**Fly fishing reel for light trout rods**

**Who and why**
- For anglers who fish small rivers with a 6-weight line, often far from a shop. They want a light reel that they can set and service themselves.

**Line**
- Holds 27 m of fly line, on average 1.1 mm thick, over 40 m of 0.6 mm backing.
- Recovers at least 170 mm of line per turn of the handle when full.
- Neither line nor backing may slip out beside the spool.

**Braking**
- 0.5 to 3 N of pull to draw line from a full spool, at any setting and for either winding hand. Winding in must be lighter.
- Adjustable while fishing. The angler should hear line running out.
- The brake part that wears fastest has a spare on board.

**Handling**
- Spools change at the waterside without tools or loose parts.
- At most 120 g without line.
- At most 100 mm from the rod seat to the far side, and 55 mm wide over the handle.

**Fit**
- Regular fly reel foot: 61 to 66 mm long, 12.7 to 13.7 mm wide, seat side hollowed to a 9 mm radius, tips 1 mm thick.

**Loads and environment**
- Leaders break at up to 40 N. The angler may be winding at that moment, and nothing may bend for good.
- Fresh water, silt and rain; put away wet.
- Survives a 1 m drop.

**Business**
- 1,200 a year, in batches.
- Works cost at most €110; dedicated tooling at most €5,000 in all.
- We are a small tackle maker with general machining, sheet, press and finishing work in house. Suppliers cast, forge, mould, cut gears, heat-treat, plate, anodise and paint, and stock standard hardware.

**Design reasoning**

**What the line and the leader ask**

1. **Room for line.** Laid in square rows, the fly line takes 27,000 × 1.1² = 32.7 cm³ and the backing 40,000 × 0.6² = 14.4 cm³, 47 cm³ together.

2. **Loads.** A 40 N pull on a full spool, at 33 mm radius, needs 40 × 33 / 25.5 = 52 N on a handle 25.5 mm from the axis. At the worst handle position both forces point along the rod. That puts 92 N on the spindle and 92 × 40.5 = 3.7 N·m on the foot's saddle.

**A spool that is fast without gears**

3. **Direct drive.** Gears would let a small spool recover line quickly, but they add mass and collect silt. A direct-driven 60 mm spool, filled to 26 mm radius, recovers only 163 mm a turn. I choose 73.2 mm. The 100 mm limit would allow about 84 mm, but at more mass.

4. **Arbor.** An 18 mm arbor and 16 to 17 mm between the flanges give about 52 cm³ up to 33 mm radius. A 30 mm arbor would leave under 45 cm³, too little.

5. **Flanges.** The spool is one piece of 6061-T6. The front flange tapers from 2 mm at the arbor to about 1 mm just inside its beaded edge. Four rows of holes take off about 10 g and let the line dry. The front flange stays solid round the handle.

**Keeping 0.6 mm backing inside**

6. **One-piece cage.** Two plates on screwed pillars need less bar, but every joint adds error to the running gap. I turn the cage from one bar, with both spool bores and the spindle seat true to each other. The front flange runs 0.25 mm inside the ring and the back flange 0.2 mm inside the rim, both less than the backing's thickness.

7. **Windows and pillars.** Four windows leave an 18.4 mm bridge for the foot and three 4.5 mm pillars. The back plate is 1.2 mm thick, with a 2 mm pad under the spindle.

8. **Line guard.** A polished nickel silver guard covers the far pillar. Its rounded edge stands 13° ahead, so that line from a full spool misses the pillar.

**One fixed spindle, one thumb latch**

9. **Spindle.** A 304 stainless spindle of 5.93 mm carries the spool's bronze bush. With the line at the front flange and the hand at the handle's end, the moment at the collar is 40 × 20 + 52 × 36 = 2,700 N·mm, or 131 MPa. The centre boss is its nut, and the peened end locks it.

10. **Latch.** A screwed cap would hold the spool but can fall in the river. Instead, a lever in the spool drops 0.87 mm into a groove in the spindle. The spindle's conical nose wedges it aside as the spool goes on, and a thumb frees it. Lever and spring stay shut in under a cover.

**A brake that is heard**

11. **Click check.** A disc brake is smooth but silent. A hardened pawl on a 26-tooth wheel brakes by lifting a hairpin spring at every tooth, and clicks. Its tip sits 0.6 mm deep between the teeth.

12. **Two directions, two hands.** The pawl is a triangle. On payout a long corner lifts the spring; on winding a shorter one does, so winding is lighter. Turning the pawl to its other long tip, and the line guard end for end, suits the other hand.

13. **Spare.** A second pawl stands parked 1.2 mm clear of the teeth, held by its own spring. Clips let the pawls come off, so the spare can move to the working post.

14. **Regulator.** A knurled screw in the rim moves a brass follower 0.5 mm a turn over three turns, and this closes the hairpin. The screw's shoulder stops the follower where the hairpin is already 7° closed, so that the brake doesn't get too light for the other hand. The thread is left-hand, so clockwise means harder. Its 3.4° lead angle holds the setting.

**Making 1,200 without dies**

A casting die for the cage alone would exceed the tooling budget, and its bores would still need turning. So bar, strip and sheet it is.

- Cage: turned in two chuckings, milled, drilled and enamelled, with the spindle seats masked. Window corners suit the cutter.
- Spool and latch cover: turned, milled, drilled and anodised.
- Foot: milled from 6061-T6 bar on both sides and polished. Its hollow and steps suit ball mills.
- Centre boss: turned aluminium, tapped and enamelled.
- Spindle and knob pin: turned 304, which is ductile enough to peen.
- Rivets, posts and conical washers: turned nickel silver. Rivets and posts have drilled ends for rolling.
- Regulator screw: turned from knurled nickel silver rod, with a relief before each shoulder.
- Follower and thrust collar: brass, milled and turned.
- Bush: turned phosphor bronze, with interference for pressing.
- Check wheel: 420 stainless, turned, hobbed, hardened and bore-ground. It is separate from the spool so that the hob can run out.
- Pawls and latch lever: laser-cut 420, hardened. The pawls' holes are reamed and their sides ground.
- Check springs and latch spring: formed from hard 301 strip and wire.
- Regulator guide: laser-cut and bent 304 strip.
- Line guard: laser-cut, rolled, edge-milled and polished.
- Knob: turned from black acetal.
- Bought: pawl clips to DIN 6799, M2 pan head screws, line and backing.

**Putting it together**

1. Enamel the cage and boss. Press in the spindle, tighten the boss and peen the end.
2. Rivet the foot to the bridge.
3. Fit the pawl posts and washers and roll the ends. Clip on the pawls, one working and one parked.
4. Lay in the follower, run the screw through it and lock on the thrust collar. Set the guide and rivet it.
5. Fit the check springs with their posts, then screw on the line guard.
6. Press bush and wheel to the spool. Fit the knob and peen its pin.
7. Fit latch lever, spring and cover to the spool. Oil the spindle, click the spool on, then wind on the line.

**How it stands against the brief**

- Line capacity: met, 52 cm³ against 47.
- Recovery: met, about 2π × 31 = 195 mm a turn with the specified line and backing, against 170.
- Line kept inside: met by the gaps, and to be tested under load. Turning freely, they are 0.25 and 0.2 mm. If hard winding pushes the spool against the ring, the front gap opens on the other side. A 74 mm bore would let it open to 0.8 mm, wider than the backing. The ring is therefore bored to 73.7 mm, which leaves at most 73.7 − 73.2 = 0.5 mm; the price is that the spool touches it at a lighter pull.
- Braking, as set for right-hand winding: estimated at 1.3 to 2.3 N over the whole range, starting pull included, and lighter on winding. To be tested.
- Braking for the other hand: estimated at 0.55 N at the light end. With the screw's shoulder two turns, 2 × 0.5 = 1 mm, further out it would be 0.35 N, too light. About one and a half turns add 0.15 N, so two turns give 0.35 + 0.15 × 2 / 1.5 = 0.55 N. The price is that right-hand braking starts at about 0.65 + 1.65 × 2 / 5 = 1.3 N instead of 0.65 N. At the hard end, three more turns give about 0.55 + 0.15 × 3 / 1.5 = 0.85 N, under the 3 N limit. For the other hand, the lightest pull has to be tested, and whether winding is lighter. If the pull falls below 0.5 N, the screw's shoulder must move further in; if winding is heavier, the pawl's short corner must be cut back.
- Adjustment while fishing, sound and spare: met by the rim screw, the clicks and the parked pawl.
- Spool change: met; no tools and no loose parts. The thumb force is to be tested.
- Mass: met, 114 g calculated against 120.
- Size: met, 89.2 mm from the foot's seat edges to the guard's screw heads against 100, and under 47 mm over boss and knob, play included, against 55.
- Foot: met, 62 × 13.2 mm, within 61 to 66 × 12.7 to 13.7, with the 9 mm hollow and 1 mm tips.
- 40 N leader: to be tested. With the hand at the knob's end, the pin's 3.52 mm shank takes 52 × 15 = 780 N·mm, or 182 MPa, and the front flange an estimated 170 MPa. Above about 18 N of line pull, winding a full spool flexes the cage until the spool touches the ring; it springs back. That is the price of the thin back plate and the close ring: a 0.4 mm gap would close at about 29 N, and 0.25 mm closes at 29 × 0.25 / 0.4 = 18 N. Whether this rubbing wears through the coatings is still open; if it does, the back plate must be thicker.
- 1 m drop: missed if the reel lands straight on its knob, which can bend the front flange. The knob needs a soft end and the flange more thickness, both to be sized by drops onto the knob, within the 6 g and 5 cm³ still in hand. The model below has neither yet, and both hold up its release. Other falls are to be tested.
- Water and silt: to be tested. The metals are stainless steel, bronze, brass, nickel silver and aluminium, which is coated except on the foot and the spindle seats. Drainage is open. Nothing is sealed, so it needs rinsing and oil.
- Cost: not costed. Works cost has to be worked out against €110, and dedicated tooling against €5,000, before release. Bar stock, laser blanks, the shared rivet form and standard clips and screws serve both limits.

design.py (build123d, millimetres) builds the pieces and their assembly, and ends with product, the parts list, where each made piece names the folder of its shop programs.

FILE: design.py
"""Single-action fly reel with a twin-pawl click check, a rim regulator and a latched spool."""
from math import acos, asin, atan2, cos, degrees, radians, sin, sqrt, tan

from build123d import *


# Heights count from the face of the front ring, angles from +x; the foot stands at -90.
# Cage
CAGE_R, CAGE_H, BORE_R, RING_ROUND = 40.5, 27, 36.85, 1
BEVEL_W, BEVEL_H, BEVEL_BLEND = 3.1, 1.4, 4
RIM_R, LAND_PAST = 36.8, 0.2  # the rim's closer bore; both bores run parallel past the spool's edges
GROOVE_AT, GROOVE_R, GROOVE_DEPTH = 35.3, 0.75, 0.25
RING_H, RIM_Z, WINDOW_R, WINDOW_ROUND, WINDOW_FROM = 3.3, 21.3, 3.2, 0.8, 24
BRIDGE_W, PILLAR_W, PILLAR_R, PILLAR_RAMP = 18.4, 4.5, 37.8, 1.5
PILLARS = {-90: BRIDGE_W, 0: PILLAR_W, 90: PILLAR_W, 180: PILLAR_W}
PLATE_T, PLATE_FILLET, PAD_R, PAD_T = 1.2, 0.3, 9.5, 2  # the pad carries the spindle
SEAT_AT, SEAT_W = 37.9, 10  # flat inside the bridge for the rivet heads
WINDOW_H, WINDOW_Z, PLATE_Z, PAD_Z = RIM_Z - RING_H, (RIM_Z + RING_H) / 2, CAGE_H - PLATE_T, CAGE_H - PAD_T

# Foot, for a seat that takes the regular AFFTA fly reel foot: 61 to 66 long, 13.2 wide, R9 hollow, tips 1 thick
FOOT_L, FOOT_W, HOLLOW_R, TIP_T = 62, 13.2, 9, 1
FOOT_AT, LIP_W, END_R, END_BLEND = 45.6, 0.5, 11, 3.5
WING_R, WING_SLOPE = 9.5, 3.5
WING_FILLET = 1  # as round as the ball mill leaves it
FOOT_HOLES, COUNTERBORE_D, COUNTERBORE_Z = [(-5.3, -3), (5.3, 3)], 4.6, 4.2
HOLLOW_Z = -sqrt(HOLLOW_R**2 - (FOOT_W / 2 - LIP_W) ** 2)
WING_Z = HOLLOW_Z + HOLLOW_R + TIP_T - WING_R

# Hollow rivet ends and washers
RIVET_HOLE, RIVET_D, RIVET_BORE, ROLL_D, ROLL_H, ROLL_R = 2.3, 2.2, 1.3, 3.3, 0.6, 0.45
RIVET_BORE_DEPTH, RIVET_HEAD_D, HEAD_T, DRILL_POINT = 0.3, 3.6, 0.7, 118
WASHER_D, WASHER_TOP_D, WASHER_H, WASHER_LAND = 5.6, 3.5, 0.8, 0.2

# Centre boss and spindle
BOSS_R, BOSS_H, BOSS_LAND, BOSS_FLARE, BOSS_FLARE_R, BOSS_SHOULDER = 8.1, 4.6, 0.6, (7.4, 0.9), 2, (5.4, 2.9)
BOSS_ROUND, DOME_D, DOME_H = 0.4, 4.6, 1.1
BEARING_D, RUN_PLAY, LOOSE_PLAY, SNUG, TIGHT, LEAD_IN = 6, 0.05, 0.15, 0.02, 0.04, 0.3
COLLAR_D, COLLAR_T, SPIGOT_H = 9.6, 2.5, 1.8
TAIL_D, TAIL_PITCH, TAIL_RELIEF_D, TAIL_RELIEF_W = 4, 0.7, 3.1, 0.9  # the boss is the nut on this thread
NECK_D, NECK_W, NOSE_LAND, NOSE_L, NOSE_D = 3.7, 1.6, 0.8, 3, 3.4  # latch groove and nose
JOURNAL_PLAY = 0.07  # the bush closes 0.02 as it is pressed in
COLLAR_Z = PAD_Z - COLLAR_T

# Spool
SPOOL_R, FLANGE_T, FRONT_Z = 36.6, 1, 1.4
ARBOR_R, ARBOR_FILLET, FRONT_ROOT_T, BACK_ROOT_T, BEAD_W, BEAD_H = 9, 3, 2, 1.4, 0.8, 0.6
BACK_Z, FLARE_AT, DISH_FILLET = 20.5, 35.4, 1.5  # the back flange is dished to clear the check
VENTS, VENT_ROWS = 20, [(32, 5.5, 9), (25.5, 6, 0), (19.5, 4.3, 9), (15.5, 3.2, 0)]  # radius, drill, start angle
BUSH_D, HUB_D, HUB_Z, SHOULDER_D, WELL_D, WELL_Z = 8, 14, 24.7, 17, 10.5, 22.1
BUSH_L, LIP_Z = COLLAR_Z - RUN_PLAY - FRONT_Z, RIM_Z + BEAD_W

# Knob
KNOB_AT, KNOB_L, KNOB_D, KNOB_BASE_D, KNOB_BAND, KNOB_BORE, KNOB_PLAY, KNOB_LAND = VENT_ROWS[1][0], 15, 9.6, 8, 4, 5, 0.15, 12
PIN_D, PIN_HEAD_D, PIN_HEAD_T, PIN_SINK_D, RECESS_D, RECESS_DEPTH = 3.5, 6.2, 1.2, 4.4, 6.5, 1.6
PIN_Z = FRONT_Z + FRONT_ROOT_T - (FRONT_ROOT_T - FLANGE_T) * (KNOB_AT - ARBOR_R) / (SPOOL_R - ARBOR_R)

# Line: the lean and radii of its outer layer, and the last turns across it (radius, height, lean about x and y)
LINE_D, LINE_PITCH, LINE_LEAN = 1.2, 1.1, 2
LAYER = [30.4, 30.5, 30.6, 31, 31.3, 31.8, 31.9, 32.3, 32.4, 32.9, 33, 33.3, 33.1, 33.4, 33.2, 33.4, 33.1, 33.2, 33]
LAST_TURNS = [(32.1, 7, 1, -3), (33.2, 11.5, -1, -4), (33.8, 14, 2, 6), (33.6, 16.5, 0, -3)]

# Click check: two pawls and two springs, half a turn apart; the second pawl is parked as a spare
PAWL_AT, PAWL_ANGLE, POST_AT, POST_ANGLE = 17.2, -57, 28.2, -100.5
MODULE, TEETH, PRESSURE_ANGLE, TOOTH_BEVEL = 0.8, 26, 20, 1
PAWL_T, PAWL_HOLE, PAWL_APEX, PAWL_SWING = 2.5, 3, 68, (-24, 24)
PAWL_SIDE, PAWL_BASE = 2.9, 3.7  # from the post to where the spring lies, at work and when parked
LEG_ANGLE = PAWL_ANGLE + 2  # the springs lie on the pawls square to this direction
PAWL_TIP_R, WIND_R = 0.4, 0.5  # the idle tip lifts the spring on payout, the shorter apex on winding
SPRING_T, SPRING_W, SPRING_R, SPRING_NECK, SPRING_PAST, SPRING_FREE = 0.6, 3, 2.7, 60, 8.5, 7  # formed this many degrees wider than drawn
POST_HEAD_D, POST_BASE_D, POST_BASE_T = 6.5, 5.2, 0.7
CLIP_D, CLIP_GROOVE, CLIP_T, CLIP_GAP, CLIP_LIP = 4.5, 1.9, 0.5, 1.61, 1  # DIN 6799
WHEEL_R, WHEEL_W, PAWL_Z = MODULE * (TEETH + 2) / 2, HUB_Z - LIP_Z, PLATE_Z - POST_BASE_T - LOOSE_PLAY - PAWL_T

# Regulator; places count outward along its screw, and sideways from it
SCREW_ANGLE, SCREW_Z, SPOT_AT, SPOT_D = -24.5, 23.7, 39.5, 8
BUTTON_D, BUTTON_T, BUTTON_CROWN, SERRATIONS, SERRATION_DEPTH = 7.2, 1.7, 0.6, 52, 0.2
GUIDE_AT, GUIDE_RIVETS = 20.2, (4.8, 11)
SCREW_D, SCREW_PITCH, TURNS = 3, 0.5, 3  # left-hand, so that turning clockwise hardens the check
RELIEF_D, RELIEF_W, RIM_HOLE, STUB_D = 2.3, 1.3, 3.5, 2.4
WAIST_AT, WAIST_W = RIM_R + LEAD_IN, 2.5  # the waist clears the spool's edge, also with the head pressed in
THRUST_D, THRUST_L, END_RELIEF_D, END_RELIEF_W = 3.8, 3.2, 1.5, 0.9  # thrust collar on the screw's M2 end
GUIDE_T, GUIDE_W, GUIDE_END, GUIDE_R, GUIDE_RETURN = 0.5, 5, 3.4, 0.5, 1.5
GUIDE_HOLE = 2.5  # wide, so that the screw's end play is set before riveting
FOLLOWER_AT, FOLLOWER_W, FOLLOWER_H, ARM_L, ARM_T, ARM_FILLET, ARM_LAP = 32, 5, 3.9, 11, 1.4, 0.5, 4
TRAVEL = TURNS * SCREW_PITCH
FOLLOWER_L = FOLLOWER_AT - TRAVEL - GUIDE_AT - GUIDE_W / 2
STUB_AT, THREAD_AT = GUIDE_AT - GUIDE_W / 2, GUIDE_AT + GUIDE_W / 2 + LEAD_IN

# Spool latch
COVER_R, COVER_T, COVER_ROUND, CAP_D, CAP_Z, CAP_HOLE, CAP_DEPTH = 13.8, 2.2, 0.7, 8.4, 6.4, 6.4, 5.5
POCKET_R, POCKET_DEPTH, POCKET_CORNER, STOP_FROM, PIVOT_AT, PIVOT_D = 12.9, 1.3, 1.1, 4, 7, 3.8
LEVER_T, LEVER_W, LEVER_EDGE, LEVER_TAIL, EYE_R, EYE_HOLE, TAB_H, TAB_R, LATCH_SWING = 1.2, 2.2, 2.1, 13.7, 3.2, 4, 4.5, 1.8, 10
WIRE_D, WIRE_R, WIRE_FREE = 1.1, 11.5, 8
LEVER_BACK, NECK_Z, COVER_SCREWS = LEVER_EDGE + LEVER_W, FRONT_Z - POCKET_DEPTH, [(0, PIVOT_AT), (0, -PIVOT_AT)]

# Line guard and M2 pan head screws (ISO 7045)
GUARD_ARC, GUARD_BEHIND, GUARD_AHEAD = 60, 5, 13  # its length, and its back and running edges from the pillar, in degrees
GUARD_T, GUARD_LAP, GUARD_LIP, GUARD_CORNER, GUARD_ROUND, GUARD_SCREWS = 1.5, 1.4, 1, 2, 0.7, (-4.5, 4.5)
M2, M2_PITCH, M2_CLEAR, M2_HEAD_D, M2_HEAD_H, M2_CROSS = 2, 0.4, 2.2, 4, 1.6, (2, 0.5, 1.6)
GUARD_SCREW_L, COVER_SCREW_L, TAP_DEPTH, TAP_DRILL_DEPTH = 4, 6, 4.6, 5.8

# Places
CHECKS = [Rot(0, 0, a) for a in (0, 180)]
PAWL_POSTS = [turn * Rot(0, 0, PAWL_ANGLE) * Pos(PAWL_AT, 0) * Rot(0, 0, LEG_ANGLE - PAWL_ANGLE) for turn in CHECKS]
SPRING_POSTS = [turn * Rot(0, 0, POST_ANGLE) * Pos(POST_AT, 0) * Rot(0, 0, LEG_ANGLE - POST_ANGLE) for turn in CHECKS]
GUIDE_POSTS = [Rot(0, 0, SCREW_ANGLE) * Pos(GUIDE_AT, side) for side in GUIDE_RIVETS]
ALONG_SCREW = Pos(0, 0, SCREW_Z) * Rot(0, 0, SCREW_ANGLE) * Plane.YZ.location
ON_PILLAR = Pos(0, 0, WINDOW_Z) * Rot(-90, 0, 0)
ON_BRIDGE = ON_PILLAR * Pos(0, 0, -FOOT_AT)
ON_FRONT = Pos(0, 0, FRONT_Z) * Rot(0, 180, 0)

LEAN = degrees(atan2(KNOB_L + KNOB_PLAY - FRONT_Z, CAGE_R + KNOB_AT - KNOB_D / 2))
POSE = Pos(0, RING_ROUND - CAGE_R, RING_ROUND) * Rot(LEAN, 0, 0) * Pos(0, CAGE_R - RING_ROUND, -RING_ROUND)
UP = (Align.CENTER, Align.CENTER, Align.MIN)


def polar(radius, angle):
    return Vector(radius, 0).rotate(Axis.Z, angle)


def rod(d, z0, z1, mode=Mode.ADD):
    """A cylinder from z0 to z1 in the piece that is being built."""
    with Locations((0, 0, (z0 + z1) / 2)):
        Cylinder(d / 2, abs(z1 - z0), mode=mode)


def rims(part, d, *heights):
    """The circular edges of diameter d at these heights."""
    circles = part.edges().filter_by(GeomType.CIRCLE)
    return [e for e in circles for z in heights if abs(2 * e.radius - d) + abs(e.arc_center.Z - z) < 1e-3]


def corner(sketch, *point):
    return sketch.vertices().sort_by_distance(Vector(*point))[0]


def bent(start, heading, steps):
    """Centre line of a strip or wire; each step is a straight, then a bend (angle to the left, radius)."""
    with BuildLine() as line:
        for length, angle, radius in steps:
            start = PolarLine(start, length, heading) @ 1
            if angle:
                start = JernArc(start, polar(1, heading), radius, angle) @ 1
                heading += angle
    return line.wire()


def spare_turn():
    """Degrees by which the parked pawl's base holds its spring round the post, outward."""
    reach = polar(PAWL_AT, PAWL_ANGLE - LEG_ANGLE) - polar(POST_AT, POST_ANGLE - LEG_ANGLE)
    return degrees(acos((reach.X + PAWL_SIDE - PAWL_BASE) / reach.length) - atan2(reach.Y, reach.X))


def check_spring_path():
    """From the finger tab beyond the pawl round the post to the tip on the follower. Only the spare's knee reaches the cage wall."""
    post, screw = polar(POST_AT, POST_ANGLE - LEG_ANGLE), SCREW_ANGLE - LEG_ANGLE
    outer, neck = SPRING_R + SPRING_T / 2, radians(SPRING_NECK)
    tip = polar(PAWL_AT, PAWL_ANGLE - LEG_ANGLE) + (PAWL_SIDE + SPRING_T / 2, SPRING_PAST) - post
    slant = (tip.X + SPRING_R * (2 * cos(neck) - 1)) / sin(neck)
    wall = (post - post.rotate(Axis.Z, spare_turn())).rotate(Axis.Z, -screw)
    knee = wall + polar(RIM_R - outer, -degrees(acos((FOLLOWER_AT - ARM_T - outer - wall.X) / (RIM_R - outer))))
    leg = knee.rotate(Axis.Z, screw) - post
    spread = degrees(atan2(leg.X, leg.Y))
    return tip, -90, [(tip.Y - 2 * SPRING_R * sin(neck) - slant * cos(neck), -SPRING_NECK, SPRING_R),
                      (slant, 180 + SPRING_NECK - spread, SPRING_R), (leg.length, spread + screw, SPRING_R),
                      (ARM_LAP - ARM_L - knee.Y, 0, 0)]


def guide_path():
    """Along the back plate, then in a hook round the screw's stub."""
    drop, bend, hook = PLATE_Z - SCREW_Z - GUIDE_T / 2, GUIDE_R + GUIDE_T / 2, (STUB_D + GUIDE_T + 0.2) / 2
    end = GUIDE_RIVETS[1] + GUIDE_END
    return (end, drop), 180, [(end - hook - bend, 90, bend), (drop - bend, -180, hook), (GUIDE_RETURN, 0, 0)]


def make_cage_blank():
    ring, rim = FRONT_Z + FLANGE_T + LAND_PAST, RIM_Z - LAND_PAST
    with BuildPart() as cage:
        with BuildSketch(Plane.XZ) as section:
            Polygon((BEARING_D / 2, CAGE_H), (BEARING_D / 2, PAD_Z), (RIM_R, PAD_Z), (RIM_R, rim),
                    (PILLAR_R, rim - PILLAR_RAMP), (PILLAR_R, ring + PILLAR_RAMP), (BORE_R, ring), (BORE_R, 0),
                    (CAGE_R, 0), (CAGE_R, CAGE_H - BEVEL_H), (CAGE_R - BEVEL_W, CAGE_H), align=None)
            fillet(corner(section, CAGE_R, 0), RING_ROUND)
            fillet(corner(section, CAGE_R - BEVEL_W, CAGE_H), BEVEL_BLEND)
            chamfer([corner(section, BORE_R, 0), corner(section, BEARING_D / 2, PAD_Z)], LEAD_IN)
        revolve()
    return cage.part


def make_cage():
    with BuildPart() as cage:
        add(make_cage_blank())
        with BuildSketch(Plane.XZ) as recess:  # room for the check round the pad
            Polygon((PAD_R, PAD_Z), (RIM_R, PAD_Z), (RIM_R, PLATE_Z), (PAD_R, PLATE_Z), align=None)
            fillet(recess.vertices().group_by(Axis.Y)[-1], PLATE_FILLET)
        revolve(mode=Mode.SUBTRACT)
        for angle, width in PILLARS.items():  # half a window on each side of each pillar
            with BuildSketch(Plane.YZ.rotated((0, 0, angle)).offset(WINDOW_FROM)):
                with Locations((0, WINDOW_Z)), GridLocations(width + CAGE_R, 0, 2, 1):
                    RectangleRounded(CAGE_R, WINDOW_H, WINDOW_R)
            extrude(amount=CAGE_R, mode=Mode.SUBTRACT)
        skin = cage.faces().filter_by(GeomType.CYLINDER).sort_by(SortBy.AREA)[-1]
        fillet([e for e in skin.edges() if abs(e.center().Z - WINDOW_Z) < WINDOW_H / 2 + 0.01 and abs(e.center().Y) > 0.01], WINDOW_ROUND)
        with BuildSketch(Plane.YZ):  # seat of the rivet heads
            with Locations((SEAT_W / 2 - SEAT_AT, WINDOW_Z)):
                RectangleRounded(SEAT_W, SEAT_W + 2 * WINDOW_R, WINDOW_R)
        extrude(amount=BRIDGE_W, both=True, mode=Mode.SUBTRACT)
        with Locations((0, 0, CAGE_H + GROOVE_R - GROOVE_DEPTH)):
            Torus(GROOVE_AT, GROOVE_R, mode=Mode.SUBTRACT)
        with Locations(PAWL_POSTS + SPRING_POSTS + GUIDE_POSTS):
            rod(RIVET_HOLE, PLATE_Z, CAGE_H, Mode.SUBTRACT)
        with Locations(ON_BRIDGE), Locations(FOOT_HOLES):
            rod(RIVET_HOLE, 0, FOOT_AT - WINDOW_FROM, Mode.SUBTRACT)
        with Locations([ON_PILLAR * Pos(0, y) for y in GUARD_SCREWS]):
            rod(M2, BORE_R, CAGE_R + 1, Mode.SUBTRACT)
        with Locations(ALONG_SCREW):
            rod(RIM_HOLE, RIM_R - 1, CAGE_R, Mode.SUBTRACT)
            rod(SPOT_D, SPOT_AT, CAGE_R + 1, Mode.SUBTRACT)
    return cage.part


def foot_outline():
    with BuildSketch() as plan:
        SlotOverall(FOOT_L, 2 * END_R)
        Rectangle(2 * FOOT_L, FOOT_W, mode=Mode.INTERSECT)
        fillet([v for v in plan.vertices() if abs(v.Y) > 1], END_BLEND)
    return plan.face()


def make_foot():
    """The lips lie on z = 0, and the saddle faces up."""
    with BuildPart() as foot:
        with Locations(Pos(FOOT_L / 2, 0, WING_Z) * Rot(0, 90 + WING_SLOPE, 0)):
            Cylinder(WING_R, 2 * FOOT_L)
        split(bisect_by=Plane.YZ)
        mirror(about=Plane.YZ)
        Box(BRIDGE_W, 4 * WING_R, 4 * WING_R)
        fillet(foot.edges(Select.NEW).filter_by(GeomType.ELLIPSE), WING_FILLET)
        extrude(foot_outline(), WING_R, mode=Mode.INTERSECT)
        with Locations((0, 0, FOOT_AT)):
            Cylinder(CAGE_R, 2 * FOOT_W, rotation=(90, 0, 0), mode=Mode.SUBTRACT)
        with Locations((0, 0, HOLLOW_Z)):
            Cylinder(HOLLOW_R, 2 * FOOT_L, rotation=(0, 90, 0), mode=Mode.SUBTRACT)
        with Locations(FOOT_HOLES):
            rod(RIVET_HOLE, 0, WING_R, Mode.SUBTRACT)
            rod(COUNTERBORE_D, 0, COUNTERBORE_Z, Mode.SUBTRACT)
    return foot.part


def stud(grip, *steps):
    """A rivet or post, with steps (diameter, length) below its grip; its hollow end is rolled over on z = 0."""
    with BuildPart() as piece:
        z = ROLL_H
        for d, length in ((ROLL_D, ROLL_H), (RIVET_D, grip), *steps):
            rod(d, z - length, z)
            z -= length
        drilled(RIVET_BORE, ROLL_H, -RIVET_BORE_DEPTH)
        fillet(rims(piece, ROLL_D, ROLL_H) + rims(piece, RIVET_BORE, ROLL_H), ROLL_R)
    return piece.part


def drilled(d, mouth, floor):
    """A blind hole with the drill's point."""
    rod(d, mouth, floor, Mode.SUBTRACT)
    with Locations(Plane((0, 0, floor), x_dir=(1, 0, 0), z_dir=(0, 0, floor - mouth))):
        Cone(d / 2, 0, d / 2 / tan(radians(DRILL_POINT / 2)), align=UP, mode=Mode.SUBTRACT)


def make_foot_rivet():
    return stud(FOOT_AT - COUNTERBORE_Z - SEAT_AT, (RIVET_HEAD_D, HEAD_T))


def make_guide_rivet():
    return stud(PLATE_T + GUIDE_T, (RIVET_HEAD_D, HEAD_T))


def make_pawl_post():
    """Grooved for a DIN 6799 clip, so that the pawl comes off and the post stays."""
    journal = PAWL_HOLE - LOOSE_PLAY
    return stud(PLATE_T + WASHER_H, (POST_BASE_D, POST_BASE_T), (journal, PAWL_T + LOOSE_PLAY),
                (CLIP_GROOVE, CLIP_T + RUN_PLAY), (journal, CLIP_LIP))


def make_spring_post():
    return stud(PLATE_T, (2 * SPRING_R - SPRING_T - RUN_PLAY, SPRING_W + 2 * LOOSE_PLAY), (POST_HEAD_D, HEAD_T))


def make_cone_washer():
    with BuildPart() as washer:
        with BuildSketch(Plane.XZ):
            Polygon((RIVET_HOLE / 2, 0), (WASHER_D / 2, 0), (WASHER_D / 2, WASHER_LAND), (WASHER_TOP_D / 2, WASHER_H),
                    (RIVET_HOLE / 2, WASHER_H), align=None)
        revolve()
    return washer.part


def make_centre_boss():
    """The spindle's nut. Its seat, and the plate under it and under the collar, are masked from the enamel."""
    with BuildPart() as boss:
        with BuildSketch(Plane.XZ) as section:
            with BuildLine():
                flank = Polyline((DOME_D / 2, BOSS_H), (TAIL_D / 2, BOSS_H), (TAIL_D / 2, 0), (BOSS_R, 0),
                                 (BOSS_R, BOSS_LAND), BOSS_FLARE, BOSS_SHOULDER)
                TangentArc(flank @ 1, flank @ 0, tangent=flank % 1)
            make_face()
            fillet(corner(section, *BOSS_FLARE), BOSS_FLARE_R)
            fillet(corner(section, BOSS_R, BOSS_LAND), BOSS_ROUND)
        revolve()
    return boss.part

def make_spindle():
    """Pressed into the plate, drawn tight by the boss, and peened over it as a lock."""
    top, spigot, journal = CAGE_H + BOSS_H, PAD_Z + SPIGOT_H, BEARING_D - JOURNAL_PLAY
    with BuildPart() as spindle:
        with BuildSketch(Plane.XZ):
            with BuildLine():
                Polyline((0, top + DOME_H), (0, top), (DOME_D / 2, top))
                TangentArc((0, top + DOME_H), (DOME_D / 2, top), tangent=(1, 0))
            make_face()
        revolve()
        rod(TAIL_D, spigot + TAIL_RELIEF_W, top)
        rod(TAIL_RELIEF_D, spigot, spigot + TAIL_RELIEF_W)
        rod(BEARING_D + SNUG, PAD_Z, spigot)
        chamfer(rims(spindle, BEARING_D + SNUG, spigot), LEAD_IN)
        rod(COLLAR_D, COLLAR_Z, PAD_Z)
        rod(journal, NECK_Z + NECK_W, COLLAR_Z)
        rod(NECK_D, NECK_Z, NECK_Z + NECK_W)
        rod(journal, NECK_Z - NOSE_LAND, NECK_Z)
        with Locations((0, 0, NECK_Z - NOSE_LAND - NOSE_L)):
            Cone(NOSE_D / 2, journal / 2, NOSE_L, align=UP)
    return spindle.part

def make_pawl():
    """As parked, with its apex toward the wheel. Either tip is turned in for a winding hand, and then points at the spindle."""
    apex = PAWL_SIDE / sin(radians(PAWL_APEX / 2))
    half = (apex + PAWL_BASE) * tan(radians(PAWL_APEX / 2))
    with BuildPart() as pawl:
        with BuildSketch() as outline:
            Polygon((-apex, 0), (PAWL_BASE, -half), (PAWL_BASE, half), align=None)
            fillet(outline.vertices().group_by(Axis.X)[-1], PAWL_TIP_R)
            fillet(corner(outline, -apex, 0), WIND_R)
            Circle(PAWL_HOLE / 2, mode=Mode.SUBTRACT)
        extrude(amount=PAWL_T)
    return pawl.part


def strip(path, thickness, width):
    """A bent strip that stands on edge, as far above z = 0 as below."""
    line = bent(*path)
    with BuildPart() as piece:
        with BuildSketch(Plane(line @ 0, x_dir=(0, 0, 1), z_dir=line % 0)):
            Rectangle(width, thickness)
        sweep(path=line)
    return piece.part


def make_check_spring():
    return strip(check_spring_path(), SPRING_T, SPRING_W)


def make_regulator_guide():
    with BuildPart() as guide:
        add(strip(guide_path(), GUIDE_T, GUIDE_W))
        with Locations([Plane.XZ.location * Pos(x, 0) for x in GUIDE_RIVETS]):
            Hole(GUIDE_HOLE / 2)
    return guide.part


def make_screw_blank():
    """The regulator screw with a plain head; z counts from the reel's axis."""
    under, end = SPOT_AT + LOOSE_PLAY, STUB_AT - THRUST_L
    with BuildPart() as screw:
        with BuildSketch(Plane.XZ):
            with BuildLine():
                rim = Polyline((0, under + BUTTON_T + BUTTON_CROWN), (0, under), (BUTTON_D / 2, under), (BUTTON_D / 2, under + BUTTON_T))
                TangentArc(rim @ 0, rim @ 1, tangent=(1, 0))
            make_face()
        revolve()
        rod(RIM_HOLE - RUN_PLAY, WAIST_AT, under)
        rod(RELIEF_D, FOLLOWER_AT - RELIEF_W, WAIST_AT)
        rod(RIM_HOLE - RUN_PLAY, FOLLOWER_AT, WAIST_AT - WAIST_W)
        rod(SCREW_D, THREAD_AT, FOLLOWER_AT - RELIEF_W)
        rod(M2, end, STUB_AT - END_RELIEF_W)
        rod(END_RELIEF_D, STUB_AT - END_RELIEF_W, THREAD_AT)
        chamfer(rims(screw, BUTTON_D, under) + rims(screw, SCREW_D, THREAD_AT) + rims(screw, M2, end), LEAD_IN)
        rod(STUB_D, STUB_AT, THREAD_AT)
    return screw.part


def serrations():
    return [polar(BUTTON_D / 2 - k % 2 * SERRATION_DEPTH, 180 * k / SERRATIONS) for k in range(2 * SERRATIONS)]


def make_regulator_screw():
    with BuildPart() as screw:
        add(make_screw_blank())
        with BuildSketch():
            Polygon(*serrations(), align=None)
        extrude(amount=2 * CAGE_R, mode=Mode.INTERSECT)
    return screw.part


def make_thrust_collar():
    """Screwed against the stub with thread lock; its right-hand thread tightens as the regulator is turned into its stop."""
    with BuildPart() as collar:
        rod(THRUST_D, 0, THRUST_L)
        Hole(M2 / 2)
    return collar.part


def follower_outline():
    """Seen along the screw: flat toward the plate, and drawn back from the spool."""
    half = [(FOLLOWER_W / 2, -FOLLOWER_H / 2), (ARM_L, FOLLOWER_H / 2 - SPRING_W), (ARM_L, FOLLOWER_H / 2)]
    with BuildSketch() as outline:
        Polygon(*half, *[(-y, z) for y, z in reversed(half)], align=None)
    return outline.face()


def make_follower():
    """A nut along x with its outer face on x = 0. Its arms keep it from turning, and one bears on the check spring."""
    with BuildPart() as follower:
        extrude(Plane.YZ * follower_outline(), FOLLOWER_L, (-1, 0, 0))
        with BuildSketch(), Locations((-ARM_T - FOLLOWER_L / 2, 0)), GridLocations(0, FOLLOWER_W + ARM_L, 1, 2):
            RectangleRounded(FOLLOWER_L, ARM_L, ARM_FILLET)
        extrude(amount=FOLLOWER_H, both=True, mode=Mode.SUBTRACT)
        with Locations(Plane.YZ):
            Hole(SCREW_D / 2)
    return follower.part


def guard_opening():
    with BuildSketch() as opening:
        RectangleRounded(CAGE_R, WINDOW_H - 2 * GUARD_LIP, WINDOW_R, align=(Align.MIN, Align.CENTER))
    return opening.sketch


def make_line_guard():
    """A U, rolled about y to lie on the cage. Its round inner edge keeps the line off the pillar and off the window's sides."""
    with BuildPart() as guard:
        with BuildSketch(Plane.YZ.rotated((0, -GUARD_BEHIND, 0))):
            with Locations((0, CAGE_R + GUARD_T / 2)):
                Rectangle(WINDOW_H + 2 * GUARD_LAP, GUARD_T)
        revolve(axis=Axis.Y, revolution_arc=GUARD_ARC)
        extrude(Rot(0, GUARD_AHEAD, 0) * guard_opening(), 2 * CAGE_R, mode=Mode.SUBTRACT)
        corners = [e for e in guard.edges() if abs(e.length - GUARD_T) < 1e-4]
        fillet([e for e in corners if e.center().X < 0 or abs(e.center().Y) < WINDOW_H / 2], GUARD_CORNER)
        fillet([e for e in guard.edges().filter_by(Axis.Y) if e.center().X > 0], GUARD_ROUND)
        with Locations([(0, y) for y in GUARD_SCREWS]):
            rod(M2_CLEAR, BORE_R, 2 * CAGE_R, Mode.SUBTRACT)
    return guard.part


def line_room(past=0):
    """Section of the room between the tapered flanges, drawn on by a length past their edges."""
    root, front = Vector(ARBOR_R, FRONT_Z + FRONT_ROOT_T), Vector(SPOOL_R, FRONT_Z + FLANGE_T)
    flare, back = Vector(FLARE_AT, BACK_Z - FLANGE_T), Vector(SPOOL_R, RIM_Z)
    with BuildSketch(Plane.XZ) as room:
        Polygon(root, front + (front - root).normalized() * past, back + (back - flare).normalized() * past, flare,
                (ARBOR_R, BACK_Z - BACK_ROOT_T), align=None)
        fillet(room.vertices().group_by(Axis.X)[0], ARBOR_FILLET)
    return room.sketch.face()


def vents(row, front=False):
    """Centres of a row of holes; the front flange stays solid round the knob."""
    radius, _, start = row
    centres = [polar(radius, start + 360 * k / VENTS) for k in range(VENTS)]
    return [centre for centre in centres if not front or (centre - Vector(0, KNOB_AT)).length > KNOB_LAND]


def make_spool_blank():
    """The front flange runs inside the cage's ring; the back flange flares, so that its whole edge runs inside the rim."""
    bead, hub = SPOOL_R - BEAD_W, (HUB_D + TIGHT) / 2  # the hub is knurled under the wheel
    with BuildPart() as spool:
        with BuildSketch(Plane.XZ) as section:
            Polygon((BUSH_D / 2, FRONT_Z), (bead - BEAD_H, FRONT_Z), (bead, FRONT_Z - BEAD_H), (SPOOL_R, FRONT_Z - BEAD_H),
                    (SPOOL_R, LIP_Z), (hub, LIP_Z), (hub, HUB_Z), (WELL_D / 2, HUB_Z), (WELL_D / 2, WELL_Z), (BUSH_D / 2, WELL_Z), align=None)
            chamfer([corner(section, hub, HUB_Z), corner(section, BUSH_D / 2, FRONT_Z)], LEAD_IN)
        revolve()
        revolve(line_room(), mode=Mode.SUBTRACT)
    return spool.part


def make_spool():
    with BuildPart() as spool:
        add(make_spool_blank())
        with BuildSketch(Plane.XZ), Locations((SHOULDER_D / 2, BACK_Z)):  # dish
            RectangleRounded(SPOOL_R - BEAD_W - SHOULDER_D / 2, HUB_Z - BACK_Z, DISH_FILLET, align=Align.MIN)
        revolve(mode=Mode.SUBTRACT)
        for row in VENT_ROWS:
            with Locations(vents(row)):
                rod(row[1], WINDOW_Z, HUB_Z, Mode.SUBTRACT)
            with Locations(vents(row, front=True)):
                rod(row[1], 0, WINDOW_Z, Mode.SUBTRACT)
        with Locations((0, KNOB_AT, PIN_Z)):
            CounterSinkHole(PIN_D / 2, PIN_SINK_D / 2, FRONT_ROOT_T, 90)
        with Locations(COVER_SCREWS):
            drilled(M2 - M2_PITCH, FRONT_Z, FRONT_Z + TAP_DRILL_DEPTH)
            rod(M2, FRONT_Z, FRONT_Z + TAP_DEPTH, Mode.SUBTRACT)
    return spool.part


def make_bush():
    with BuildPart() as bush:
        rod(BUSH_D + TIGHT, 0, BUSH_L)  # its front end is knurled
        Hole(BEARING_D / 2)
        chamfer(bush.edges().group_by(Axis.Z)[-1], LEAD_IN)
    return bush.part


def make_wheel_blank():
    """The bevel on the teeth leads the pawl in as the spool is pushed on with a slight turn."""
    with BuildPart() as wheel:
        rod(2 * WHEEL_R, 0, WHEEL_W)
        Hole(HUB_D / 2)
        chamfer(rims(wheel, HUB_D, 0), LEAD_IN)
        chamfer(rims(wheel, 2 * WHEEL_R, WHEEL_W), TOOTH_BEVEL)
    return wheel.part


def make_check_wheel():
    pitch = WHEEL_R - MODULE
    root, base = pitch - 1.25 * MODULE, pitch * cos(radians(PRESSURE_ANGLE))
    involute = lambda r: degrees(tan(acos(base / r)) - acos(base / r))
    flank = [(r, 90 / TEETH - involute(pitch) + involute(r)) for r in (base + k * MODULE / 2 for k in range(5))]
    with BuildSketch() as gap:
        with BuildLine():
            right, left = [Spline([polar(r, side * angle) for r, angle in flank]) for side in (-1, 1)]
            Line(right @ 1, left @ 1)
            Polyline(left @ 0, polar(root, flank[0][1]), polar(root, -flank[0][1]), right @ 0)
        make_face()
    with BuildPart() as wheel:
        add(make_wheel_blank())
        with BuildSketch(), PolarLocations(0, TEETH, 180 / TEETH):
            add(gap.sketch)
        extrude(amount=WHEEL_W, mode=Mode.SUBTRACT)
    return wheel.part


def make_knob():
    """Its base lies on z = 0."""
    with BuildPart() as knob:
        Cone(KNOB_BASE_D / 2, KNOB_D / 2, KNOB_L - KNOB_BAND, align=UP)
        rod(KNOB_D, KNOB_L - KNOB_BAND, KNOB_L)
        fillet(rims(knob, KNOB_D, KNOB_L), RING_ROUND)
        with Locations((0, 0, KNOB_L)):
            CounterBoreHole(KNOB_BORE / 2, RECESS_D / 2, RECESS_DEPTH)
    return knob.part


def make_knob_pin():
    """Its shoulder lies on z = 0; below it the end is pressed into the flange and peened flush."""
    head, end, shank = KNOB_L - RECESS_DEPTH + 2 * KNOB_PLAY, FRONT_Z - PIN_Z, PIN_D + SNUG
    with BuildPart() as pin:
        rod(PIN_HEAD_D, head, head + PIN_HEAD_T)
        rod(KNOB_BORE - KNOB_PLAY, 0, head)
        rod(shank, end, 0)
        with Locations((0, 0, end)):
            Cone(PIN_SINK_D / 2, shank / 2, (PIN_SINK_D - shank) / 2, align=UP)
        chamfer(rims(pin, PIN_HEAD_D, head + PIN_HEAD_T), LEAD_IN)
    return pin.part


def lever_outline(tail):
    with BuildSketch() as outline:
        Polygon((LEVER_EDGE, -tail), (LEVER_BACK, -tail), (LEVER_BACK, PIVOT_AT + EYE_R), (0, PIVOT_AT + EYE_R),
                (0, PIVOT_AT - EYE_R), (LEVER_EDGE, PIVOT_AT - EYE_R), align=None)
        fillet(corner(outline, LEVER_BACK, PIVOT_AT + EYE_R), EYE_HOLE)
        fillet(corner(outline, LEVER_EDGE, PIVOT_AT - EYE_R), LEVER_T)
        with Locations((0, PIVOT_AT)):
            Circle(EYE_R)
            Circle(EYE_HOLE / 2, mode=Mode.SUBTRACT)
    return outline.face()


def make_latch_lever():
    tab = [(LEVER_TAIL, -90, TAB_R + LEVER_T / 2), (TAB_H - TAB_R - LEVER_T, 0, 0)]
    with BuildPart() as lever:
        extrude(lever_outline(LEVER_TAIL), LEVER_T)
        with Locations(Plane.YZ.offset(LEVER_EDGE + LEVER_W / 2)):  # thumb tab
            add(strip(((0, LEVER_T / 2), 180, tab), LEVER_T, LEVER_W))
    return lever.part


def latch_spring_path():
    """An open ring that pinches the lever against the cover's stop: from the lever's back round to the stop's far side."""
    gap = degrees(asin(LEVER_BACK / (WIRE_R - WIRE_D / 2)))
    return CenterArc((0, 0), WIRE_R, gap - 90, 360 - 2 * gap)


def make_latch_spring():
    line = latch_spring_path()
    with BuildPart() as spring:
        with BuildSketch(Plane(line @ 0, z_dir=line % 0)):
            Circle(WIRE_D / 2)
        sweep(path=line)
    return spring.part


def make_cover_blank():
    """Its seat lies on z = 0, and its cap covers the spindle's nose."""
    with BuildPart() as cover:
        rod(2 * COVER_R, 0, COVER_T)
        rod(CAP_D, COVER_T, CAP_Z)
        fillet(rims(cover, 2 * COVER_R, COVER_T) + rims(cover, CAP_D, CAP_Z), COVER_ROUND)
        rod(CAP_HOLE, 0, CAP_DEPTH, Mode.SUBTRACT)
    return cover.part


def cover_pocket():
    """Room for lever and spring round the pivot and the stop; the sides of its mouth end the lever's swing."""
    with BuildSketch() as pocket:
        Circle(POCKET_R)
        with Locations((LEVER_EDGE, -STOP_FROM)):
            Rectangle(LEVER_EDGE + LEVER_BACK, COVER_R, align=Align.MAX, mode=Mode.SUBTRACT)
        fillet(corner(pocket, -LEVER_BACK, -POCKET_R), POCKET_CORNER)
        swung = [Vector(0, PIVOT_AT) + Vector(LEVER_BACK, y - PIVOT_AT).rotate(Axis.Z, LATCH_SWING) for y in (-COVER_R - TAB_H, 0)]
        Polygon((LEVER_EDGE, 0), (LEVER_EDGE, swung[0].Y), *swung, align=None)
        with Locations((0, PIVOT_AT)):
            Circle(PIVOT_D / 2, mode=Mode.SUBTRACT)
    return pocket.face()


def make_latch_cover():
    with BuildPart() as cover:
        add(make_cover_blank())
        extrude(cover_pocket(), POCKET_DEPTH, (0, 0, 1), mode=Mode.SUBTRACT)
        with Locations(COVER_SCREWS):
            Hole(M2_CLEAR / 2)
    return cover.part


def make_screw(length):
    with BuildPart() as screw:
        rod(M2_HEAD_D, 0, M2_HEAD_H)
        fillet(rims(screw, M2_HEAD_D, M2_HEAD_H), M2_HEAD_H / 2)
        rod(M2, -length, 0)
        with Locations((0, 0, M2_HEAD_H)), PolarLocations(0, 2, angular_range=180):
            Box(*M2_CROSS, mode=Mode.SUBTRACT)
    return screw.part


def make_clip():
    with BuildPart() as clip:
        with BuildSketch():
            Circle(CLIP_D / 2)
            Circle(CLIP_GROOVE / 2, mode=Mode.SUBTRACT)
            Rectangle(CLIP_D, CLIP_GAP, align=(Align.MIN, Align.CENTER), mode=Mode.SUBTRACT)
        extrude(amount=CLIP_T)
    return clip.part


def make_fly_line():
    with BuildPart() as line:
        layer = Plane((0, 0, (FRONT_Z + BACK_Z) / 2)).rotated((0, LINE_LEAN, 0))
        turns = [(r, (k - len(LAYER) // 2) * LINE_PITCH) for k, r in enumerate(LAYER)]
        with BuildSketch(layer.location * Plane.YZ.location):
            Polygon((0, turns[0][1]), *turns, (0, turns[-1][1]), align=None)
            with Locations(turns):
                Circle(LINE_D / 2)
        revolve(axis=Axis(layer.origin, layer.z_dir))
        for radius, z, *lean in LAST_TURNS:
            with Locations((0, 0, z)):
                Torus(radius, LINE_D / 2, rotation=(*lean, 90))
        revolve(line_room(), mode=Mode.INTERSECT)
    return line.part


def point(place):
    return tuple((POSE * place).position)


def way(x, y, z=0):
    return tuple(Vector(x, y, z).rotate(Axis.X, LEAN))


def both(name):
    return [f"{name}-1", f"{name}-2"]


def made(name, material, finish, **more):
    return {name: {"folder": name.lower().replace(" ", "_"), "material": material, "finish": finish, **more}}


def thread(male, d, pitch, start, end):
    return {"male": male, "d": d, "pitch": pitch, "from": [0, 0, start], "to": [0, 0, end]}


def put(copies, side, travel):
    return {"put": copies, "from": side, "travel": travel}


if __name__ == "__main__":
    foot_rivet, guide_rivet, pawl_post, spring_post = make_foot_rivet(), make_guide_rivet(), make_pawl_post(), make_spring_post()
    washer, pawl, clip, check_spring = make_cone_washer(), make_pawl(), make_clip(), make_check_spring()
    guard_screw, cover_screw = make_screw(GUARD_SCREW_L), make_screw(COVER_SCREW_L)
    on_back, in_check = Pos(0, 0, CAGE_H), Pos(0, 0, PLATE_Z - LOOSE_PLAY - SPRING_W / 2)
    in_latch, parked = ON_FRONT * Pos(0, 0, POCKET_DEPTH / 2), Rot(0, 0, -spare_turn())
    pawls = [place * Pos(0, 0, PAWL_Z) * turn for place, turn in zip(PAWL_POSTS, (Rot(0, 0, -90 - PAWL_APEX / 2), parked))]
    springs = [SPRING_POSTS[0] * in_check, SPRING_POSTS[1] * in_check * parked]

    assembly = Compound(children=[
        POSE * make_cage(),  # Cage-1
        POSE * on_back * make_centre_boss(),  # Centre boss-1
        POSE * make_spindle(),  # Spindle-1
        POSE * ON_BRIDGE * make_foot(),  # Foot-1
        *[POSE * ON_BRIDGE * Pos(x, y, COUNTERBORE_Z) * Rot(180, 0, 0) * foot_rivet for x, y in FOOT_HOLES],  # Foot rivet
        *[POSE * place * on_back * washer for place in PAWL_POSTS],  # Cone washer
        *[POSE * place * on_back * Pos(0, 0, WASHER_H) * pawl_post for place in PAWL_POSTS],  # Pawl post
        *[POSE * place * pawl for place in pawls],  # Pawl
        *[POSE * Pos(place.position) * Pos(0, 0, PAWL_Z - RUN_PLAY - CLIP_T) * clip for place in PAWL_POSTS],  # Pawl clip
        *[POSE * place * on_back * spring_post for place in SPRING_POSTS],  # Spring post
        *[POSE * place * check_spring for place in springs],  # Check spring
        *[POSE * place * on_back * guide_rivet for place in GUIDE_POSTS],  # Guide rivet
        POSE * ALONG_SCREW * Pos(0, 0, GUIDE_AT) * make_regulator_guide(),  # Regulator guide-1
        POSE * ALONG_SCREW * make_regulator_screw(),  # Regulator screw-1
        POSE * ALONG_SCREW * Pos(0, 0, STUB_AT - THRUST_L) * make_thrust_collar(),  # Thrust collar-1
        POSE * Rot(0, 0, SCREW_ANGLE) * Pos(FOLLOWER_AT, 0, SCREW_Z) * make_follower(),  # Follower-1
        POSE * ON_PILLAR * make_line_guard(),  # Line guard-1
        *[POSE * ON_PILLAR * Pos(0, y, CAGE_R + GUARD_T) * guard_screw for y in GUARD_SCREWS],  # Guard screw
        POSE * make_spool(),  # Spool-1
        POSE * Pos(0, 0, FRONT_Z) * make_bush(),  # Bush-1
        POSE * Pos(0, 0, LIP_Z) * Rot(0, 0, PAWL_ANGLE + 180 / TEETH) * make_check_wheel(),  # Check wheel-1
        POSE * ON_FRONT * Pos(0, KNOB_AT) * make_knob_pin(),  # Knob pin-1
        POSE * ON_FRONT * Pos(0, KNOB_AT, KNOB_PLAY) * make_knob(),  # Knob-1
        POSE * in_latch * Pos(0, 0, -LEVER_T / 2) * make_latch_lever(),  # Latch lever-1
        POSE * in_latch * make_latch_spring(),  # Latch spring-1
        POSE * ON_FRONT * make_latch_cover(),  # Latch cover-1
        *[POSE * ON_FRONT * Pos(x, y, COVER_T) * cover_screw for x, y in COVER_SCREWS],  # Cover screw
        POSE * make_fly_line(),  # Fly line-1
    ])

    back, front, near, far = way(0, 0, 1), way(0, 0, -1), way(0, -1), way(0, 1)
    outward, inward = way(*polar(1, SCREW_ANGLE)), way(*polar(-1, SCREW_ANGLE))
    hairpin, wire = bent(*check_spring_path()), latch_spring_path()
    product = {
        "name": "Fly fishing reel",
        "yearly": 1200,
        "pieces": {
            **made("Cage", "aluminium 6061-T6", "#58595b paint", threads=[
                {"male": False, "d": M2, "pitch": M2_PITCH, "from": [0, CAGE_R, WINDOW_Z + z], "to": [0, PILLAR_R, WINDOW_Z + z]}
                for z in GUARD_SCREWS]),
            **made("Centre boss", "aluminium 6061-T6", "#2c2d2f paint", threads=[thread(False, TAIL_D, TAIL_PITCH, 0, BOSS_H)]),
            **made("Spindle", "stainless steel 304", "stainless steel", set=True, threads=[
                thread(True, TAIL_D, TAIL_PITCH, PAD_Z + SPIGOT_H + TAIL_RELIEF_W, CAGE_H + BOSS_H)]),
            **made("Foot", "aluminium 6061-T6", "polished aluminium"),
            **made("Foot rivet", "nickel silver", "nickel silver", set=True),
            **made("Cone washer", "nickel silver", "nickel silver"),
            **made("Pawl post", "nickel silver", "nickel silver", set=True),
            **made("Pawl", "stainless steel 420", "stainless steel"),
            **made("Spring post", "nickel silver", "nickel silver", set=True),
            **made("Check spring", "stainless spring steel 301", "stainless steel", flexible=True),
            **made("Guide rivet", "nickel silver", "nickel silver", set=True),
            **made("Regulator guide", "stainless steel 304", "stainless steel"),
            **made("Regulator screw", "nickel silver", "#dcd2a4 nickel silver", threads=[
                thread(True, SCREW_D, SCREW_PITCH, THREAD_AT, FOLLOWER_AT - RELIEF_W),
                thread(True, M2, M2_PITCH, STUB_AT - THRUST_L, STUB_AT - END_RELIEF_W)]),
            **made("Thrust collar", "brass C360", "brass", threads=[thread(False, M2, M2_PITCH, 0, THRUST_L)]),
            **made("Follower", "brass C360", "brass", threads=[
                {"male": False, "d": SCREW_D, "pitch": SCREW_PITCH, "from": [0, 0, 0], "to": [-FOLLOWER_L, 0, 0]}]),
            **made("Line guard", "nickel silver", "nickel silver"),
            **made("Spool", "aluminium 6061-T6", "anodised aluminium"),
            **made("Bush", "phosphor bronze", "bronze"),
            **made("Check wheel", "stainless steel 420", "stainless steel"),
            **made("Knob pin", "stainless steel 304", "stainless steel", set=True),
            **made("Knob", "acetal (POM)", "black plastic"),
            **made("Latch lever", "stainless steel 420", "stainless steel"),
            **made("Latch spring", "stainless spring steel 301", "stainless steel", flexible=True),
            **made("Latch cover", "aluminium 6061-T6", "anodised aluminium"),
            "Pawl clip": {"bought": f"DIN6799 {CLIP_GROOVE}", "finish": "stainless steel"},
            "Guard screw": {"bought": f"ISO7045 M2x{GUARD_SCREW_L} A2, thread lock", "finish": "stainless steel"},
            "Cover screw": {"bought": f"ISO7045 M2x{COVER_SCREW_L} A2, thread lock", "finish": "stainless steel"},
            "Fly line": {"bought": "floating fly line, 6 weight, on braided backing", "material": "PVC",
                         "finish": "#f5a534 plastic", "grams": 30, "prop": True},
        },
        "bodies": {
            "frame": ["Cage-1"],
            "spool": ["Spool-1", "Bush-1", "Check wheel-1", "Knob pin-1", "Latch cover-1", "Latch spring-1", "Fly line-1", *both("Cover screw")],
            "knob": ["Knob-1"], "latch": ["Latch lever-1"], "pawl 1": ["Pawl-1"], "pawl 2": ["Pawl-2"],
            "regulator": ["Regulator screw-1", "Thrust collar-1"], "follower": ["Follower-1"],
        },
        "joins": [
            ["Spindle-1", "Cage-1", "press"], ["Spindle-1", "Centre boss-1", "stake"], ["Knob pin-1", "Spool-1", "stake"],
            *[[rivet, "Foot-1", "stake"] for rivet in both("Foot rivet")],
            *[[*pair, "stake"] for pair in zip(both("Pawl post"), both("Cone washer"))],
            *[[rivet, "Cage-1", "stake"] for rivet in both("Spring post") + both("Guide rivet")],
            ["Bush-1", "Spool-1", "press"], ["Check wheel-1", "Spool-1", "press"],
            *[[*pair, "snap"] for pair in zip(both("Pawl clip"), both("Pawl post"))], ["Fly line-1", "Spool-1", "linked"],
        ],
        "joints": [
            # The spool turns with the latch shut, which keeps it on; only to slide it off does a hand open the latch and hold it
            {"name": "spool", "type": "turn-slide", "on": "frame", "moves": "spool", "at": point(Pos(0, 0, WINDOW_Z)), "axis": front,
             "range": [0, CAGE_H], "after": {"latch": LATCH_SWING}, "holds_by": "hand", "comes_out": True, "lifted": True},
            {"name": "knob", "type": "hinge", "on": "spool", "moves": "knob", "at": point(ON_FRONT * Pos(0, KNOB_AT, KNOB_L / 2)), "axis": front},
            {"name": "latch", "type": "hinge", "on": "spool", "moves": "latch", "at": point(in_latch * Pos(0, PIVOT_AT)), "axis": front,
             "range": [0, LATCH_SWING]},
            # This is the pawl's working swing; with the spool off it turns all round, to change hands or to park
            {"name": "pawl 1", "type": "hinge", "on": "frame", "moves": "pawl 1", "at": point(pawls[0]), "axis": back, "range": PAWL_SWING},
            {"name": "pawl 2", "type": "hinge", "on": "frame", "moves": "pawl 2", "at": point(pawls[1]), "axis": back,
             "after": {"latch": LATCH_SWING, "spool.slide": CAGE_H}, "holds_by": ["Check spring-2", "Pawl-2"], "lifted": True},
            # The setting is kept by the self-locking thread, which the spring loads through the follower
            {"name": "regulator", "type": "hinge", "on": "frame", "moves": "regulator", "at": point(ALONG_SCREW * Pos(0, 0, BORE_R)),
             "axis": inward, "range": [0, 360 * TURNS], "holds_by": ["Check spring-1", "Follower-1"]},
            {"name": "follower", "type": "slide", "on": "frame", "moves": "follower", "at": point(ALONG_SCREW * Pos(0, 0, FOLLOWER_AT)),
             "axis": inward, "range": [0, TRAVEL]},
        ],
        "stops": [
            *[{"joint": "latch", "at": angle, "between": ["Latch lever-1", "Latch cover-1"]} for angle in (0, LATCH_SWING)],
            {"joint": "follower", "at": 0, "between": ["Follower-1", "Regulator screw-1"]},
            {"joint": "follower", "at": TRAVEL, "between": ["Follower-1", "Regulator guide-1"]},
        ],
        "couples": [{"follows": "follower", "drive": "regulator", "ratio": SCREW_PITCH / 360, "left": True,
                     "between": ["Follower-1", "Regulator screw-1"]}],
        # The spring centres the pawl from both sides: it swings the other way on payout, and rests at 0 with the spool off
        "followers": [{"joint": "pawl 1", "between": ["Pawl-1", "Check wheel-1"], "toward": 1}],
        "bends": [["Check spring-2", "Pawl-2"]],
        "springs": [
            # The check spring is not fast to its pawl, whose corners slide on the leg; its eye sits on the post
            {"copy": "Check spring-1", "from": ["follower", point(springs[0] * Pos(hairpin @ 1))],
             "to": ["pawl 1", point(springs[0] * Pos(hairpin @ 0))]},
            {"copy": "Latch spring-1", "from": ["spool", point(in_latch * Pos(wire @ 1))], "to": ["latch", point(in_latch * Pos(wire @ 0))]},
        ],
        "order": [
            {"put": ["Cage-1"]}, put(["Spindle-1"], front, 40), put(["Centre boss-1"], back, 10),
            put(["Foot-1"], near, 15), put(both("Foot rivet"), far, 10),
            put(both("Pawl post"), front, 35), put(both("Cone washer"), back, 10), put(both("Pawl"), front, 30),
            {"put": both("Pawl clip"), "path": [way(-5, 0), way(0, 0, -30)]},
            put(["Follower-1"], front, 30), put(["Regulator screw-1"], outward, 30),
            {"put": ["Thrust collar-1"], "path": [way(*polar(-4, SCREW_ANGLE)), way(0, 0, -30)]},
            put(["Regulator guide-1"], front, 30), put(both("Guide rivet"), front, 35),
            put(both("Check spring"), front, 30), put(both("Spring post"), front, 35),
            put(["Line guard-1"], far, 15), put(both("Guard screw"), far, 10),
            {"group": "handle", "steps": [{"put": ["Knob pin-1"]}, put(["Knob-1"], back, 20)]},
            {"group": "spool", "steps": [
                {"put": ["Spool-1"]}, put(["Bush-1"], front, 30), put(["Check wheel-1"], back, 10), put(["@handle"], front, 10)]},
            put(["@spool"], front, 35), put(["Latch lever-1"], way(-1, 1), 10), put(["Latch spring-1"], front, 10),
            put(["Latch cover-1"], front, 10), put(both("Cover screw"), front, 10), {"put": ["Fly line-1"], "in_place": "wound"},
        ],
        "show": [
            {"move": {"spool.turn": -810, "knob": 810}, "seconds": 2.5, "steady": True},
            {"move": {"regulator": 1080}, "seconds": 1},
            {"move": {"spool.turn": 0}, "seconds": 1.5},
            {"move": {"latch": LATCH_SWING}, "seconds": 0.3},
            {"move": {"spool.slide": CAGE_H}, "seconds": 1},
        ],
        "stands": False, "mounted": ["Foot-1"],  # in the reel seat of a rod that is held by hand
        "spec": {
            "size": [2 * CAGE_R, None, None], "grams": 114, "use": "held, outdoor, wet", "drop_mm": 1000,
            "work": [{"drive": "regulator", "by": "finger", "out": "follower", "travel": TRAVEL, "newtons": 12}],
            "loads": [{"on": "Spool-1", "newtons": 40, "way": way(1, 0), "at": point(Pos(0, ARBOR_R, WINDOW_Z))},  # a leader breaks
                      {"on": "Knob-1", "newtons": 52, "way": way(-1, 0),  # winding a full spool against that pull
                       "at": point(ON_FRONT * Pos(0, KNOB_AT, KNOB_L / 2))}],
        },
    }
